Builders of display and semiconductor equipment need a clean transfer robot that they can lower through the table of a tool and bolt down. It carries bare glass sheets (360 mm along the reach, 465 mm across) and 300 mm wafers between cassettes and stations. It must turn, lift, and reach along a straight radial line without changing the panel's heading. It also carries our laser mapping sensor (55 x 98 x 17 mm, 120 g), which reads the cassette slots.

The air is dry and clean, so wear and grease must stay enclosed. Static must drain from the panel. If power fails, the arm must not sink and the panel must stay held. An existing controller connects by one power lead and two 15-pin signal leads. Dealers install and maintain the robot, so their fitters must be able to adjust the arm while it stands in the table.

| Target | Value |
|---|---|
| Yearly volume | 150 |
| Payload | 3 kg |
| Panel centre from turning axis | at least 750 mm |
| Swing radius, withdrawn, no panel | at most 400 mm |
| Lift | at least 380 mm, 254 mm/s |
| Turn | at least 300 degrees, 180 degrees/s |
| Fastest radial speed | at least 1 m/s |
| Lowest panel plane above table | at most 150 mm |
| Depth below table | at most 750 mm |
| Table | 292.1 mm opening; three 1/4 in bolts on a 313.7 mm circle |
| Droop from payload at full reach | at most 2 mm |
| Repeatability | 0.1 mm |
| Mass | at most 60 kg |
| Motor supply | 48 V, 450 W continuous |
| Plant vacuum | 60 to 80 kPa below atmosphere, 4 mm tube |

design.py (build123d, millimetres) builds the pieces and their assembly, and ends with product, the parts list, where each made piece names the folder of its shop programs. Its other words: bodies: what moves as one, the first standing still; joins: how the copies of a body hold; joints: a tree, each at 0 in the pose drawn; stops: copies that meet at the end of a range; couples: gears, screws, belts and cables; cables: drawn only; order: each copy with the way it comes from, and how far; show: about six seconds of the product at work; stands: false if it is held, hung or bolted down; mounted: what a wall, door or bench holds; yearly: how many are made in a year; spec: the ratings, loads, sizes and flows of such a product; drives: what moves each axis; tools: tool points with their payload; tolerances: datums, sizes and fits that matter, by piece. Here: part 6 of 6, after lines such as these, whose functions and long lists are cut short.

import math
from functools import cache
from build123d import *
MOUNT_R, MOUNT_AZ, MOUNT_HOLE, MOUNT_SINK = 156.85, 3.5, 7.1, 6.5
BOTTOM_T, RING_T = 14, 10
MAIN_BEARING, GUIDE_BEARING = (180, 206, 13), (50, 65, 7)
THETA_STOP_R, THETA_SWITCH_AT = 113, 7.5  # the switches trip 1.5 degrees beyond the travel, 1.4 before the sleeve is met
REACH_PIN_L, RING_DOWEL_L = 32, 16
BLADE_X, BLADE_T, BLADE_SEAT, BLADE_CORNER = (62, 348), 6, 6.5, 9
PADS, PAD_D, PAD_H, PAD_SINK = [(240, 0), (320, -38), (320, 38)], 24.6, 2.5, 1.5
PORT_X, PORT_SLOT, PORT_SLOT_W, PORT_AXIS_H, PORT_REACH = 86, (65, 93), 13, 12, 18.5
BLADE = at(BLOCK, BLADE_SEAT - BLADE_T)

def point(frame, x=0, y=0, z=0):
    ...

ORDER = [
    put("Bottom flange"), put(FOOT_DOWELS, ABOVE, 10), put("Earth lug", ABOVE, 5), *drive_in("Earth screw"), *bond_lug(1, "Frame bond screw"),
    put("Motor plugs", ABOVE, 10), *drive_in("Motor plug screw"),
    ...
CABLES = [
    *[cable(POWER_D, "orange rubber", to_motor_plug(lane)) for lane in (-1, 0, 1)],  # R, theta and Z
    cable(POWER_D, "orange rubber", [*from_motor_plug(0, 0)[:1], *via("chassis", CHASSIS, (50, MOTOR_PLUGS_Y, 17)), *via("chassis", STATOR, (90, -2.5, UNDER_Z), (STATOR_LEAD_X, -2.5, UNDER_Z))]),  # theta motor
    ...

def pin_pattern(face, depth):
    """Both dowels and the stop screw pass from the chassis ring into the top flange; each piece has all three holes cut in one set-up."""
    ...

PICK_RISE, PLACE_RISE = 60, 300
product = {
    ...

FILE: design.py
    "tools": [{"on": "Blade-1", "at": point(BLADE, sum(x for x, _ in PADS) / len(PADS), 0, BLADE_T), "payload_kg": 3}],  # an estimate; this blade takes a 300 mm wafer or 360 x 465 glass
    # Supply, all from the controller, which is left out:
    #   48 V PWM from its three amplifiers, through the power socket and a keyed plug for each motor (13 A a pole): theta 4 A, 9 A peak, three phases;
    #     Z 3.5 A, 10 A peak; R 1.8 A, 3.6 A peak. One pole of the socket earths the frame.
    #   24 V 0.6 A for the brakes alone, through the contacts of the stop relay, a pole of its own and a second fuse: Z 0.25 A and theta 0.33 A, on one
    #     transistor, with a Zener diode behind the flyback diode so that they drop fast.
    #   5 V 0.5 A, through the signal sockets on the interface board: the three encoders and theta's Hall sensors.
    # Every encoder, switch and sensor has its own lead to a keyed plug on a board, and returns by the two signal sockets.
    # Earth: a bonding wire runs from the frame through all five joints to lugs on both links and on the blade, and drains the pads.
    # The stop button, a limit switch or a power cut opens the 48 V and the brakes' 24 V, whatever the transistor does, and springs close both brakes.
    # The vacuum stays on: the valve needs current only to release, and the check valve holds what is in the hose if the supply fails too.
    # Theta's brake gives 20 N m: from full speed it stops the folded arm in 12 degrees, and the stretched arm with 3 kg in 48. If that arm overruns a
    # limit switch at full speed, brake, sleeve and the dog's buffer take its 18 J in 13 degrees, with 1.8 kN at the stop and 500 MPa in its screw.
    "cables": CABLES,
    "tolerances": {"Chassis ring": pin_pattern([-THETA_STOP_R, 0, RING_T], RING_T / 2),
                   "Top flange": pin_pattern([MAIN_BEARING[1] / 2 - 2, 0, MAIN_BEARING[2]], RING_DOWEL_L / 4)},
    "order": ORDER,
    "show": [{"move": {"shoulder": 70, "lift": PICK_RISE}, "seconds": 1.2},
             {"move": {"lift": PICK_RISE + 20}, "seconds": 0.4},
             {"move": {"shoulder": -30}, "seconds": 1},
             {"move": {"theta": 120, "lift": PLACE_RISE}, "seconds": 1.4},
             {"move": {"shoulder": 80}, "seconds": 1},
             {"move": {"lift": PLACE_RISE - 20}, "seconds": 0.4},
             {"move": {"shoulder": 0}, "seconds": 0.8},
             {"move": {"theta": 0, "lift": 0}, "seconds": 1.4}],
    "stands": False,
    "mounted": ["Top flange-1"],
    "spec": {"grams": 52000,
             "volts": 48, "watts": 450,
             "flows": [{"of": "air", "bar": 0.8, "in": point(BLADE, *pad_xy, BLADE_T), "out": point(BLADE, PORT_X - PORT_REACH + 1, 0, BLADE_T + PORT_AXIS_H), "bore": 1.2} for pad_xy in PADS],
             "mates": [["Top flange-1", f"PCD {2 * MOUNT_R:g}"]]},
}
